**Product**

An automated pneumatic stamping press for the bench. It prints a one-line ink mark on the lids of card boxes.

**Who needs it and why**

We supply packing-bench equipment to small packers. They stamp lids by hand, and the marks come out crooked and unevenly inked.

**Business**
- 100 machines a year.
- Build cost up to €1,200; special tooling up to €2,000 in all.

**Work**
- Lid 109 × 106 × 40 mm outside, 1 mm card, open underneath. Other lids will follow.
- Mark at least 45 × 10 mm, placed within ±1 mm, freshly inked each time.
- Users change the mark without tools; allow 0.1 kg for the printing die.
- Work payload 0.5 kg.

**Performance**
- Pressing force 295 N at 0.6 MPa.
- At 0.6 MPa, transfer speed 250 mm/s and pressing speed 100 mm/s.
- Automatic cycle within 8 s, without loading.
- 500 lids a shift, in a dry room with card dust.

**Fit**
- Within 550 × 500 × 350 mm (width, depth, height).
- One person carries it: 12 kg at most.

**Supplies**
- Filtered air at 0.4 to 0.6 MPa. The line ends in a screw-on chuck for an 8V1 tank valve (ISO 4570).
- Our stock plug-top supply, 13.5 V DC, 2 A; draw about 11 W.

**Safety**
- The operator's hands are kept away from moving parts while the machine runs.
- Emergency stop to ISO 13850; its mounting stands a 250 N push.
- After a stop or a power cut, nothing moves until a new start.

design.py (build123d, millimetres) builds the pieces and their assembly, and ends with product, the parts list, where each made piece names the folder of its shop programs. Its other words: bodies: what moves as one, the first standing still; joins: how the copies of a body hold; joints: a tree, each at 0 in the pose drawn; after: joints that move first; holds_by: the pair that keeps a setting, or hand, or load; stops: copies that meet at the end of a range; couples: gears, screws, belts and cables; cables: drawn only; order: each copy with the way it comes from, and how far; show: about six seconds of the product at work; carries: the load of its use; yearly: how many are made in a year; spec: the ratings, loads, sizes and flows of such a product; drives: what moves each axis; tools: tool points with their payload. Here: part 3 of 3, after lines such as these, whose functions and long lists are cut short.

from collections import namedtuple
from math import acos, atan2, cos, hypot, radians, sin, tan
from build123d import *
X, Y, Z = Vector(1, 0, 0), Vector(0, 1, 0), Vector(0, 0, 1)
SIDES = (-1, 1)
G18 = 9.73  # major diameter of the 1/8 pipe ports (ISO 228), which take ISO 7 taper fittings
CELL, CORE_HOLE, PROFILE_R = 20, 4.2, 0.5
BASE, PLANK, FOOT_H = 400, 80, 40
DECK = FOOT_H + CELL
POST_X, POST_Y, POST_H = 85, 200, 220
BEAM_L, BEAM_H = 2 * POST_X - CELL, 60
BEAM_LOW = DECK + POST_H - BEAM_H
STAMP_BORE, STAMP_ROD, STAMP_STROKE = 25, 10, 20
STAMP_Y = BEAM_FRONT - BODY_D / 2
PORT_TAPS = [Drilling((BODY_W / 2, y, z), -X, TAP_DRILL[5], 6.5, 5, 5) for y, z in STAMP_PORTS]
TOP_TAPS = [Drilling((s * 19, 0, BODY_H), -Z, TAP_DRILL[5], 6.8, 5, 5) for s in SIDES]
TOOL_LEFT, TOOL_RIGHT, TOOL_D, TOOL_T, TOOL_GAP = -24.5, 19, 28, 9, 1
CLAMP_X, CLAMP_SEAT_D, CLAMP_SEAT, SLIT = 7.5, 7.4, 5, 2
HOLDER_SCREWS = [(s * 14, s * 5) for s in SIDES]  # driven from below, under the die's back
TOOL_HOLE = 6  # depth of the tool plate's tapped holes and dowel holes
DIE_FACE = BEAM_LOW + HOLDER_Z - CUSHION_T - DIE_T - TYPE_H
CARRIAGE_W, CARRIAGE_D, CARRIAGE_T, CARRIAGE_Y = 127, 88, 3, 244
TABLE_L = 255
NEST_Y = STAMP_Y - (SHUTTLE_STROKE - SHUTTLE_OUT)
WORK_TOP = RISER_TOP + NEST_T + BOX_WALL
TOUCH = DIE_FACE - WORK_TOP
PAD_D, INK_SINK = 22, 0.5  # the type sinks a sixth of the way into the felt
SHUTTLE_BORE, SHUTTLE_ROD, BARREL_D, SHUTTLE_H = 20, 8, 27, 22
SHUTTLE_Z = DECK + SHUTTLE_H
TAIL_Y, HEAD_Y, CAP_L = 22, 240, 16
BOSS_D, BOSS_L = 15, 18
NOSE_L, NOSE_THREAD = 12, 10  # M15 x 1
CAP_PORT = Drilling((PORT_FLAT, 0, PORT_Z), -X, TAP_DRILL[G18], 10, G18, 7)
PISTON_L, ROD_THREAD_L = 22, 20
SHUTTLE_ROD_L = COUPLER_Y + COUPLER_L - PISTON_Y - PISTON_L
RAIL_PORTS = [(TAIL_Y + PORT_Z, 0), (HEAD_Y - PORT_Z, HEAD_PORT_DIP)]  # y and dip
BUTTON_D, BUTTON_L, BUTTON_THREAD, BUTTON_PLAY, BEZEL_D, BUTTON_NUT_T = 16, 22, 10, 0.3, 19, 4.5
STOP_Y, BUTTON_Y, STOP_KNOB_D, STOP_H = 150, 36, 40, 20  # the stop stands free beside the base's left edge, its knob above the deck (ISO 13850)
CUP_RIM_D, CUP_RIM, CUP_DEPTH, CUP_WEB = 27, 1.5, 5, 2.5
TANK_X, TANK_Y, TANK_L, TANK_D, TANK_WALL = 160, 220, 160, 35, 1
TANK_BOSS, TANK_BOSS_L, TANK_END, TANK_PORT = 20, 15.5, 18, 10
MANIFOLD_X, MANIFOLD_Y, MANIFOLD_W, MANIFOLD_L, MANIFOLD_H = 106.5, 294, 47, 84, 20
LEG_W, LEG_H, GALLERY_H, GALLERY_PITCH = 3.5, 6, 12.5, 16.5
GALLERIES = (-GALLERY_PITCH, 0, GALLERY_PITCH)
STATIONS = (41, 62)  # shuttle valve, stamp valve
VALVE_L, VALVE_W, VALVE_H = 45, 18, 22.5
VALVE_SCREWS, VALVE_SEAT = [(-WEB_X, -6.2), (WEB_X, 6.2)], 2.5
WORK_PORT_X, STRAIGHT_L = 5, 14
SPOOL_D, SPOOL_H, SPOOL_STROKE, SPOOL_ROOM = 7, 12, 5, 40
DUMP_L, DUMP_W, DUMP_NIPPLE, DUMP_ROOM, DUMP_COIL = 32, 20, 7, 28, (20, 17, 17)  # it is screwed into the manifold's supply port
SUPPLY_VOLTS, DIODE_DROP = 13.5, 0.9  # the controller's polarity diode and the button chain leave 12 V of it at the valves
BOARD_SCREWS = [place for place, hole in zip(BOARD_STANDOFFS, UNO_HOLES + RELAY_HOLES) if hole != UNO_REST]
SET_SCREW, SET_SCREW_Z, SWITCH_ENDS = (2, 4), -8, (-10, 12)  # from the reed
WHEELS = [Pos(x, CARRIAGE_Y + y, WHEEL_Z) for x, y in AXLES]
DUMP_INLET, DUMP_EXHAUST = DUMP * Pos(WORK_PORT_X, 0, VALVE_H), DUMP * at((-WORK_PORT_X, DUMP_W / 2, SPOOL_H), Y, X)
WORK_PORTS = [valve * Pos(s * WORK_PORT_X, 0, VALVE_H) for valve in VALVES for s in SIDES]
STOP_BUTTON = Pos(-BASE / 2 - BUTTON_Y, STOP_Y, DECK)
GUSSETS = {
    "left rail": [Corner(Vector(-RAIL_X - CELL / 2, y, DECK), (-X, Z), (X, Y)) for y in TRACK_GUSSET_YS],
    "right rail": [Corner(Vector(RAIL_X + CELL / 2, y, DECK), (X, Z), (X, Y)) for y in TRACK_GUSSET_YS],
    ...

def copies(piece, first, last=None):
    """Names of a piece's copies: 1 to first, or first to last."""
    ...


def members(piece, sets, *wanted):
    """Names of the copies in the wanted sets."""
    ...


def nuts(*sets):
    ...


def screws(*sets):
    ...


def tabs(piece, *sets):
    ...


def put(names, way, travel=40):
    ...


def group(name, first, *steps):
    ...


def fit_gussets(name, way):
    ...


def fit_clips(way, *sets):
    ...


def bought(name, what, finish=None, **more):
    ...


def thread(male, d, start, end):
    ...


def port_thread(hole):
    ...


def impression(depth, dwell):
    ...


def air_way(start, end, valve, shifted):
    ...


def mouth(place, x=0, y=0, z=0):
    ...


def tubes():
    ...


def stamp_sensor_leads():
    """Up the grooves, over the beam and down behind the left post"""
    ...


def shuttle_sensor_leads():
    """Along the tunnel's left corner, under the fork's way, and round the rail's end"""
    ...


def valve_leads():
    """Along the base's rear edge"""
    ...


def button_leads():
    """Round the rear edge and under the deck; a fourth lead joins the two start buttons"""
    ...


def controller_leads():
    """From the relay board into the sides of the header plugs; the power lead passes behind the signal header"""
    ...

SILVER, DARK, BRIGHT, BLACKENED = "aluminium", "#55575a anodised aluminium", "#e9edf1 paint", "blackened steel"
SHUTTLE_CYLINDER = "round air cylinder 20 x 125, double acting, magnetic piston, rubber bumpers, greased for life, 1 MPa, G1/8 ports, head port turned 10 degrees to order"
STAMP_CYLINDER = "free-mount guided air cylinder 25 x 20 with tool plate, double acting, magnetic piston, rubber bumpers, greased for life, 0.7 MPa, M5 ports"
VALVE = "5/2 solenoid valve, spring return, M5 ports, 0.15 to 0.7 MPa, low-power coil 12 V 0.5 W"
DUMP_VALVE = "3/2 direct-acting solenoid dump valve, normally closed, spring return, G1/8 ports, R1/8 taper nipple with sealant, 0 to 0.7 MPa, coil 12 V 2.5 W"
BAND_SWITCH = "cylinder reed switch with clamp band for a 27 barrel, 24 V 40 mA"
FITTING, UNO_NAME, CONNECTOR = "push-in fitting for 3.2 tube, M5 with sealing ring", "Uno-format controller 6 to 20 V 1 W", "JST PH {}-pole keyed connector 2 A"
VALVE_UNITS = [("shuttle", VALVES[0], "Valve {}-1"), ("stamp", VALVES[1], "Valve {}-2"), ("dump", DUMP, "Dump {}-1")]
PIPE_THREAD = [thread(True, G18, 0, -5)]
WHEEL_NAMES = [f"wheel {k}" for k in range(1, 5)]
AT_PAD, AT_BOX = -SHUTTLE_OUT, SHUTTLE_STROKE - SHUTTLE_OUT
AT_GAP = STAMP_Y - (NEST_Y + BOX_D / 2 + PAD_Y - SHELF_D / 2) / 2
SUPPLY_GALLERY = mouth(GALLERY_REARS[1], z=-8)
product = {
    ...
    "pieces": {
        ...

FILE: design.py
        **bought("Head cap", SHUTTLE_CYLINDER, SILVER, material="aluminium", grams=35, threads=[port_thread(CAP_PORT), thread(True, BOSS_D, NOSE_THREAD - NOSE_L, -NOSE_L)]),
        **bought("Shuttle rod", SHUTTLE_CYLINDER, "chrome", material="steel", grams=100, threads=[thread(True, SHUTTLE_ROD, SHUTTLE_ROD_L - ROD_THREAD_L, SHUTTLE_ROD_L)]),
        **bought("Stamp body", STAMP_CYLINDER, SILVER, material="aluminium", grams=185, threads=[port_thread(hole) for hole in PORT_TAPS + TOP_TAPS]),
        **bought("End cap", STAMP_CYLINDER, DARK, material="aluminium", grams=7),
        **bought("Circlip", STAMP_CYLINDER, "steel", material="spring steel", grams=1.5),
        **bought("Stamp rod", STAMP_CYLINDER, "chrome", material="steel", grams=45),
        **bought("Guide rod", STAMP_CYLINDER, "chrome", material="steel", grams=8),
        **bought("Tool plate", STAMP_CYLINDER, "nickel", material="steel", grams=75,
                 threads=[*[thread(False, 3, (x, y, 0), (x, y, TOOL_HOLE)) for x, y in HOLDER_SCREWS], thread(False, 4, *[(CLAMP_X, y, TOOL_T / 2) for y in (SLIT / 2, TOOL_D / 2)])]),
        **bought("Clamp screw", STAMP_CYLINDER, "zinc steel", material="steel", grams=3, threads=[thread(True, 4, 0, -20)]),
        **bought("Manifold", "two-station manifold for the 5/2 valves, G1/8 galleries", SILVER, material="aluminium", grams=105,
                 threads=[*[thread(False, G18, (x, y, GALLERY_H), (x, abs(y - CAP_PORT.tap_depth), GALLERY_H)) for x in GALLERIES for y in (0, MANIFOLD_L)],
                          *[thread(False, 2.5, (x, y + station, MANIFOLD_H), (x, y + station, GALLERY_H)) for x, y in VALVE_SCREWS for station in STATIONS]]),
        **bought("Dump body", DUMP_VALVE, "#cfe2ee paint", material="aluminium", grams=40,
                 threads=[thread(True, G18, *[(0, -DUMP_W / 2 - DUMP_NIPPLE - k, SPOOL_H) for k in (0, 5)]),
                          thread(False, G18, *[(WORK_PORT_X, 0, VALVE_H - k) for k in (0, 6)]), thread(False, G18, *[(-WORK_PORT_X, DUMP_W / 2 - k, SPOOL_H) for k in (0, 6)])]),
        **bought("Dump spool", DUMP_VALVE, "aluminium", material="aluminium", grams=2),
        **bought("Dump coil", DUMP_VALVE, "steel", material="steel", grams=36),
        **bought("Supply fitting", "push-in fitting for 6 tube, R1/8 taper thread with sealant", "nickel", material="brass", grams=9, threads=PIPE_THREAD),
        **bought("Reservoir", "air reservoir 0.12 l, 1.6 MPa, G1/8 ports", "chrome", material="stainless steel 304", grams=340,
                 threads=[thread(True, TANK_BOSS, TANK_L, TANK_L + TANK_BOSS_L),
                          *[thread(False, G18, (0, -TANK_D / 2, z), (0, -TANK_BOSS / 2, z)) for z in (TANK_PORT, TANK_L - TANK_PORT)]]),
        **bought("Air inlet", "tank valve 8V1 (ISO 4570) with non-return core, R1/8 taper thread with sealant", BRIGHT, material="brass", grams=8, threads=PIPE_THREAD),
        **bought("Elbow", "push-in swivel elbow for 6 tube, R1/8 taper thread with sealant", "#c3d6e8 plastic", material="PBT", grams=12, threads=PIPE_THREAD),
        **bought("Silencer", "sintered exhaust silencer, R1/8 taper thread", "stainless steel", material="stainless steel 316", grams=7, threads=PIPE_THREAD),
        **bought("Gallery plug", "square-head plug, R1/8 taper thread with sealant", "zinc steel", material="steel", grams=5, threads=PIPE_THREAD),
        **bought("Shuttle fitting", "push-in one-way restrictor for 3.2 tube, 0.4 orifice inward and free outward, hexagon socket, R1/8 taper thread with sealant", "#e0301e plastic", material="PBT", grams=7, threads=PIPE_THREAD),
        **bought("Flow control", "swivel elbow flow control, meter-in, for 3.2 tube, M5 with sealing ring", "white plastic", material="PBT", grams=7, threads=[thread(True, 5, 0, -3.5)]),
        **bought("Valve fitting", FITTING, "#c3d6e8 paint", material="brass", grams=5, threads=[thread(True, 5, 0, -3.5)]),
        **bought("Release sleeve", FITTING, "#d9924f plastic", material="acetal (POM)", grams=0.2),
        **bought("Valve body", VALVE, "#cfe2ee paint", material="aluminium", grams=50,
                 threads=[thread(False, 5, (s * WORK_PORT_X, 0, VALVE_H), (s * WORK_PORT_X, 0, VALVE_H - 5)) for s in SIDES]),
        **bought("Valve spool", VALVE, "aluminium", material="aluminium", grams=2),
        **bought("Valve coil", VALVE, "steel", material="steel", grams=32),
        **bought("Valve cap", VALVE, "#3f6c96 plastic", material="PBT", grams=4),

        **bought("Controller", UNO_NAME, "#1f5c9e plastic", material="FR4", grams=16),
        **bought("Power header", UNO_NAME, "grey plastic", material="PBT", grams=1),
        **bought("Signal header", UNO_NAME, "grey plastic", material="PBT", grams=1),
        **bought("Programming pins", UNO_NAME, "nickel", material="brass", grams=0.5),
        **bought("Card slot", UNO_NAME, "nickel", material="steel", grams=1),
        **bought("USB socket", UNO_NAME, "nickel", material="steel", grams=3),
        **bought("Power jack", f"DC power socket 5.5 x 2.1 for the {SUPPLY_VOLTS} V 2 A plug-top supply", "black plastic", material="PBT", grams=2),
        **{name: {"bought": CONNECTOR.format(poles), "finish": "white plastic", "material": "PA6", "grams": poles / 10}
           for name, poles in (("Edge socket", 2), ("Edge plug", 2), ("Coil socket", 6), ("Coil plug", 6), ("Control socket", 7), ("Control plug", 7))},
        **bought("Power connector", "upright " + CONNECTOR.format(2), "white plastic", material="PA6", grams=0.3),
        **bought("Signal connector", "upright " + CONNECTOR.format(8), "white plastic", material="PA6", grams=0.9),
        **bought("Power plug", "angled 14-pin strip connector, 15 places with one blank, 2.54 pitch, 3 A", "grey plastic", material="PBT", grams=1),
        **bought("Signal plug", "angled 10-pin strip connector, 2.54 pitch, 3 A", "grey plastic", material="PBT", grams=0.7),
        **bought("Stamp sensor", "reed switch for 4 mm round groove, 24 V 40 mA", "light grey plastic", material="PBT", grams=1,
                 threads=[thread(False, SET_SCREW[0], (0, 2.5, SET_SCREW_Z), (0, -1.7, SET_SCREW_Z))]),
        **bought("Shuttle sensor", BAND_SWITCH, "black plastic", material="PBT", grams=3),
        **bought("Sensor band", BAND_SWITCH, "stainless steel", material="stainless steel 304", grams=4),
        **bought("Stop button", "emergency stop switch 16 mm, 40 mm mushroom, latching, normally closed, 24 V 3 A", "red plastic", material="PA6", grams=14, threads=[thread(True, BUTTON_D, 0, -BUTTON_THREAD)]),
        **bought("Start button", "push switch 16 mm, one normally open and one normally closed contact, 24 V 3 A", "black plastic", material="PA6", grams=9, threads=[thread(True, BUTTON_D, 0, -BUTTON_THREAD)]),
        **bought("Box", "card box lid 109 x 106 x 40", "white plastic", material="card", grams=20, prop=True),
    },
    "bodies": {
        "frame": ["Base plank-1"],
        "table": ["Table-1", "Carriage plate-1", "Nest-1", "Pad shelf-1", "Ink tray-1", "Ink pad-1", "Box-1", "Drive fork-1", "Coupler-1", "Rod nut-1",
                  "Shuttle rod-1", *copies("Inking stop", 2), *copies("Tray screw", 4),
                  *copies("Riser", 4), *copies("Riser screw", 8), *copies("Top screw", 8), *copies("Skid", 2), *copies("Skid shim", 2), *copies("Skid screw", 4), *copies("Fork screw", 2),
                  *copies("Bearing inner ring", 8), *copies("Shim", 4), *copies("Wheel spacer", 2), *copies("Eccentric spacer", 2), *copies("Axle screw", 4), *copies("Axle nut", 4),
                  *members("Gusset", GUSSETS, "table"), *nuts(("table", 0), ("table", 1), "carriage", "skid"), *screws(("table", 0), ("table", 1), "carriage")],
        "ram": ["Stamp rod-1", "Tool plate-1", "Clamp screw-1", "Die holder-1", "Die back-1", "Die cushion-1", "Die-1",
                *copies("Guide rod", 2), *copies("Holder screw", 2), "Holder dowel-1", "Diamond pin-1", *copies("Die magnet", 2)],
        **{name: [f"Wheel-{k}", *copies("Bearing outer ring", 2 * k - 1, 2 * k)] for k, name in enumerate(WHEEL_NAMES, 1)},
        **{f"{name} spool": [part.format("spool")] for name, _, part in VALVE_UNITS},
    },
    # Screws and nuts on the shuttle cylinder, the tool and the table take medium threadlocker, unless they are locknuts
    "joins": [
        *[[f"Bearing outer ring-{k}", f"Wheel-{(k + 1) // 2}", "press"] for k in range(1, 9)],
        ["Lead grommet-1", "Foot rail-1", "press"],
        *[[f"Button cup-{k}", f"Foot rail-{k}", "press"] for k in (1, 2)],
        *[[name, "Barrel-1", "clamp"] for name in copies("Sensor band", 2)],
        ["Tool plate-1", "Stamp rod-1", "clamp"], *[[name, "Tool plate-1", "press"] for name in copies("Guide rod", 2)],
        *[[name, "Die holder-1", "press"] for name in ("Holder dowel-1", "Diamond pin-1")],
        *[[name, "Die holder-1", "glue"] for name in copies("Die magnet", 2)],
        *[["Die back-1", name, "magnet"] for name in copies("Die magnet", 2)],
        ["Die cushion-1", "Die back-1", "glue"], ["Die-1", "Die cushion-1", "glue"], ["Box-1", "Nest-1", "rests"],
        *[[socket, "Relay board-1", "solder"] for socket in (*copies("Edge socket", 4), "Coil socket-1", "Control socket-1", "Power connector-1", "Signal connector-1")],
        *[[f"{row} plug-1", f"{row} header-1", "press"] for row in ("Power", "Signal")],  # the headers' spring contacts grip the pins
        ["Power jack-1", "Controller-1", "solder"],  # the controller is bought with it soldered on
        *[[name, "Board plate-1", "press"] for name in copies("Board standoff", 8)],
    ],
    "joints": [
        {"name": "shuttle", "type": "slide", "on": "frame", "moves": "table", "at": [0, CARRIAGE_Y, SHUTTLE_Z], "axis": Y, "range": [AT_PAD, AT_BOX]},
        # At work the ram ends on the inking stops or on the box. Its whole stroke is free only in the gap between them, where the table never stops
        {"name": "stamp", "type": "slide", "on": "frame", "moves": "ram", "at": [0, STAMP_Y, BEAM_LOW], "axis": -Z, "range": [0, STAMP_STROKE], "after": {"shuttle": AT_GAP}},
        *[{"name": name, "type": "hinge", "on": "table", "moves": name, "at": place.position, "axis": Z} for name, place in zip(WHEEL_NAMES, WHEELS)],
        *[{"name": f"{axis} valve", "type": "slide", "on": "frame", "moves": f"{axis} spool", "at": mouth(valve, z=SPOOL_H), "axis": X, "range": [0, SPOOL_STROKE], "holds_by": "load"}
          for axis, valve, _ in VALVE_UNITS],
    ],

    "stops": [
        {"joint": "shuttle", "at": AT_PAD, "between": ["Shuttle rod-1", "Tail cap-1"]},
        {"joint": "shuttle", "at": AT_BOX, "between": ["Shuttle rod-1", "Head cap-1"]},
        {"joint": "stamp", "at": 0, "between": ["Stamp rod-1", "End cap-1"]},
        {"joint": "stamp", "at": STAMP_STROKE, "between": ["Stamp rod-1", "Stamp body-1"]},
        *[{"joint": f"{axis} valve", "at": end, "between": [part.format("spool"), part.format("body")]} for axis, _, part in VALVE_UNITS for end in (0, SPOOL_STROKE)],
    ],
    # The wheels are idlers that pass no drive; the eccentrics press them into the slots
    "couples": [{"follows": name, "drive": "shuttle", "between": [f"Wheel-{k}", "Track rail-1" if k < 3 else "Ported rail-1"], "friction": True} for k, name in enumerate(WHEEL_NAMES, 1)],
    # Push, rated at 0.4 MPa and peak at 0.6 MPa. The pull is 84% of it, and the seals take about 30 N either way
    "drives": [
        {"joint": "shuttle", "by": ["Barrel-1", "Shuttle rod-1"], "rated": 126, "peak": 188, "speed": 250},
        {"joint": "stamp", "by": ["Stamp body-1", "Stamp rod-1"], "rated": 196, "peak": 295, "speed": 100},
    ],
    # The die carries no work; its payload is the allowance for a heavier die
    "tools": [{"on": "Nest-1", "at": [0, NEST_Y, WORK_TOP], "payload_kg": 0.5}, {"on": "Die-1", "at": [0, STAMP_Y, DIE_FACE], "payload_kg": 0.1}],
    # Air, 0.4 to 0.6 MPa, 6 l/min: the line's filter-regulator and screw-on chuck > tank valve > reservoir > 6 tube > dump valve > manifold > two valves > cylinders.
    # 13.5 V, 0.52 A: regulated plug-top supply > controller's jack and polarity diode > VIN, 12.6 V > power plug and lead > J1 of the relay board > 1.1 A resettable fuse.
    # 5 V, 50 mA: the controller's own regulator, for its logic and the pull-ups of the sensors.
    # Coil rail, 12 V, 0.42 A, on J4: fuse > stop button > left start button > right start button > relay K3 > all three valves. The controller is no part of this chain.
    # Two-hand start: K3 pulls in only if both buttons close within 0.5 s of the first leaving its rest contact, so both must be let go before each start.
    # Dump valve, 0.21 A: on the coil rail itself, J5 poles 5 and 6. Shuttle valve, 0.04 A: relay K1, poles 1 and 2. Stamp valve, 0.04 A: relay K2, poles 3 and 4.
    # The stop button, a hand let go or a power cut shuts off the reservoir and vents the manifold. All four throttles are free outward, so both cylinders empty:
    # a standing table stays, a running one coasts 5 to 40 without drive, the ram hangs in its seals, and both can be pushed by hand. Resetting the stop moves nothing.
    # The controller runs one cycle for each start, and moves the table only with the die up; with the table at the box it starts with K1 closed
    # Stamp sensors: J3 and J7, over the beam and down the left post. Shuttle sensors: J6 and J8, through the tunnel. All reach the controller by J2, its ribbon and the signal plug.
    # Poles 1 to 8 of J2 go to D8, D9, D10, D11, D13, D12, SDA and SCL, so D13, which the boot loader pulses, works no relay.
    "cables": [*tubes(), *stamp_sensor_leads(), *shuttle_sensor_leads(), *valve_leads(), *button_leads(), *controller_leads()],
    "order": [
        {"put": ["Base plank-1"]},
        *[put(plank, Y) for plank in copies("Base plank", 2, 5)],
        put(nuts("feet", "ties", "cylinder", "tank", "housing", *[(name, 0) for name in ("left rail", "right rail", "behind posts", "left post", "right post")])
            + copies("Manifold nut", 4) + tabs("Tab nut", "tunnel", "under, along", "under, across", "rear edge"), X, BASE),
        *fit_clips(-Z, "under, along", "under, across"), *fit_clips(Y, "rear edge"), *fit_clips(Z, "tunnel"),
        *[group(f"foot {k}", f"Foot rail-{k}", put(f"Button cup-{k}", X * s), put(f"Start button-{k}", X * s), put(f"Button nut-{k + 1}", X * -s)) for k, s in enumerate(SIDES, 1)],
        put("@foot 1", -Z), put("@foot 2", -Z), put(copies("Foot washer", 10), -Z), put(copies("Foot screw", 10), -Z, 60),

        # The sensors are set on the bench, with the rod pushed to each end. The rails are pressed against the ties while their gussets are tightened.
        put(copies("Track tie", 3), Z), put(copies("Tie screw", 3), Z),
        {"group": "shuttle cylinder", "steps": [
            {"put": ["Barrel-1", "Tail cap-1", "Head cap-1", "Shuttle rod-1"]}, *[put([f"Shuttle sensor-{k}", f"Sensor band-{k}"], -Y, HEAD_Y) for k in (2, 1)],
            put("Cylinder foot-1", -Y), put("Cylinder foot-2", Y, 150)]},
        put("@shuttle cylinder", Z), put(screws("cylinder"), Z), put("Nose nut-1", Y, 150), put("Rod nut-1", Y), put("Coupler-1", Y),
        put("Track rail-1", -X), put("Ported rail-1", X), put(nuts(("left rail", 1), ("right rail", 1)), -Y, BASE),
        *fit_gussets("left rail", Z), *fit_gussets("right rail", Z),
        *[put(f"Shuttle fitting-{k}", X.rotate(Axis.Y, dip), 36) for k, (_, dip) in enumerate(RAIL_PORTS, 1)],

        *[group(name, f"Wheel-{k}", put([f"Bearing outer ring-{2 * k - 1}", f"Bearing inner ring-{2 * k - 1}"], -Z), put(f"Shim-{k}", Z),
                put([f"Bearing outer ring-{2 * k}", f"Bearing inner ring-{2 * k}"], Z)) for k, name in enumerate(WHEEL_NAMES, 1)],
        group("carriage", "Table-1", put(nuts(("table", 0), "carriage", "skid"), -Y, TABLE_L), put(copies("Riser", 4), Z), put(copies("Riser screw", 8), -Z),
              put(nuts(("table", 1)), Z, 60), *fit_gussets("table", -Y), put(["Nest-1", "Pad shelf-1"], Z), put(copies("Top screw", 8), Z),
              put(copies("Skid shim", 2), -Z), put(copies("Skid", 2), -Z), put(copies("Skid screw", 4), -Z), put("Carriage plate-1", -Z), put(screws("carriage"), -Z),
              put(copies("Axle screw", 4), Z, 30), put(copies("Wheel spacer", 2) + copies("Eccentric spacer", 2), -Z),
              *[put(f"@{name}", -Z) for name in WHEEL_NAMES], put(copies("Axle nut", 4), -Z)),
        put("@carriage", Y, 320), put("Drive fork-1", Z, 60), put(copies("Fork screw", 2), Y), put("Ink tray-1", Z), put("Ink pad-1", Z),
        put(copies("Inking stop", 2), Z), put(copies("Tray screw", 4), Z), put("Box-1", Z, 50),

        group("gantry", "Crossbeam-1", put(nuts("stamp", *[(f"{side} {where}", 0) for side in ("left", "right") for where in ("knee", "top")]) + tabs("Tab nut", "beam"), X, BEAM_L + CELL),
              put("Post-1", -X), put("Post-2", X),
              put(nuts(("behind posts", 1), *[(f"{side} {where}", 1) for side in ("left", "right") for where in ("post", "knee", "top")]) + tabs("Tab nut", "post"), Z, POST_H + CELL),
              *fit_gussets("left knee", -Z), *fit_gussets("right knee", -Z), *fit_gussets("left top", -Y), *fit_gussets("right top", -Y)),
        put("@gantry", Z, 150), *fit_gussets("left post", Z), *fit_gussets("right post", Z), *fit_gussets("behind posts", Z),

        # The diamond pin is pressed in with its lands square to the line between the two pins.
        group("holder", "Die holder-1", put(["Holder dowel-1", "Diamond pin-1"], Z), put(copies("Die magnet", 2), -Z)),
        group("die", "Die back-1", put("Die cushion-1", -Z), put("Die-1", -Z)),
        {"group": "stamp cylinder", "steps": [
            {"put": ["Stamp body-1", "End cap-1", "Circlip-1", "Stamp rod-1", "Tool plate-1", "Clamp screw-1", *copies("Guide rod", 2)]},
            put("@holder", -Z), put(copies("Holder screw", 2), -Z), put(copies("Flow control", 2), X)]},
        put("@stamp cylinder", -Y), put(copies("Body screw", 2), -Y, 50), put(copies("Stamp sensor", 2), Z, 60), put(copies("Sensor screw", 2), -Y),
        {"put": ["@die"], "path": [Z * -5, Y * -60]},

        group("manifold", "Manifold-1", put([*copies("Silencer", 2), "Gallery plug-1"], -Y), put(copies("Gallery plug", 2, 3), Y),
              put(["Dump body-1", "Dump spool-1", "Dump coil-1"], Y), put("Silencer-3", Y), put("Supply fitting-1", Z)),
        put("@manifold", Z), put(copies("Manifold screw", 4), Z),
        put(copies("Valve seal", 6), Z), *[put([f"Valve {part}-{k}" for part in ("body", "spool", "coil", "cap")], Z) for k in (1, 2)], put(copies("Valve screw", 4), Z),
        *[put([f"Valve fitting-{k}", f"Release sleeve-{k}"], Z) for k in range(1, 5)],
        group("tank", "Reservoir-1", put(["Air inlet-1", "Elbow-1"], Z), put("Tank foot-1", -Y), put("Tank foot-2", Y)),
        put("@tank", Z, 80), put(screws("tank"), Z, 50), put("Tank nut-1", Y),

        group("housing", "Board plate-1", put(copies("Board standoff", 8), -Z), put(copies("Pillar", 4), Z), put(copies("Pillar screw", 4), -Z)),
        put("@housing", Z), put(screws("housing"), Z),
        put([f"{part}-1" for part in ("Controller", "Power header", "Signal header", "Programming pins", "Card slot", "USB socket")], Z), put("Power jack-1", Z),
        group("relay board", "Relay board-1", put(["Power connector-1", "Signal connector-1"], Z), *[put([f"Edge socket-{k}", f"Edge plug-{k}"], Z) for k in range(1, 5)],
              *[put([f"{name} socket-1", f"{name} plug-1"], Z) for name in ("Coil", "Control")]),
        put("@relay board", Z), put(copies("Board screw", len(BOARD_SCREWS)), Z), put(["Power plug-1", "Signal plug-1"], Z), put("Board cover-1", Z), put(copies("Cover screw", 4), Z),
        put("Lead grommet-1", -X), put(nuts("panel"), Y, BASE), put("Button panel-1", -X), put(screws("panel"), -X), put("Stop button-1", Z), put("Button nut-1", -Z, 25),
        *fit_clips(Y, "beam", "post"),
    ],
    "show": [
        {"move": {"dump valve": SPOOL_STROKE}, "seconds": 0.1},
        {"move": {"shuttle": AT_PAD}, "seconds": 0.8},
        *impression(TOUCH + INK_SINK, dwell=0.5),
        {"move": {"shuttle": AT_BOX, "shuttle valve": SPOOL_STROKE}, "seconds": 1.2},
        *impression(TOUCH, dwell=0.9),
        {"move": {"shuttle": AT_PAD, "shuttle valve": 0}, "seconds": 1.2},
        {"move": {"dump valve": 0}, "seconds": 0.1},
    ],
    "carries": [{"on": anvil, "newtons": 295} for anvil in (["Nest-1"], copies("Inking stop", 2))],  # one at a time
    "spec": {
        "size": [BASE + BUTTON_Y + STOP_KNOB_D / 2 + CUP_RIM, None, DECK + POST_H],  # the base and the stop button beside it
        "grams": 9000,
        "volts": SUPPLY_VOLTS,
        "watts": 11,
        "loads": [{"in": "Barrel-1", "bar": 6}, {"in": "Stamp body-1", "bar": 6}, {"in": "Manifold-1", "bar": 6},
                  {"on": "Button panel-1", "newtons": 250, "way": -Z, "at": STOP_BUTTON.position}],
        "flows": [air_way(mouth(DUMP_INLET, z=1), SUPPLY_GALLERY, "dump valve", 1), air_way(SUPPLY_GALLERY, mouth(DUMP_EXHAUST, z=1), "dump valve", 0),
                  *[air_way(SUPPLY_GALLERY, mouth(port, z=1), f"{axis} valve", k)
                    for axis, ports in (("shuttle", WORK_PORTS[:2]), ("stamp", WORK_PORTS[2:])) for k, port in enumerate(ports)]],
    },
}
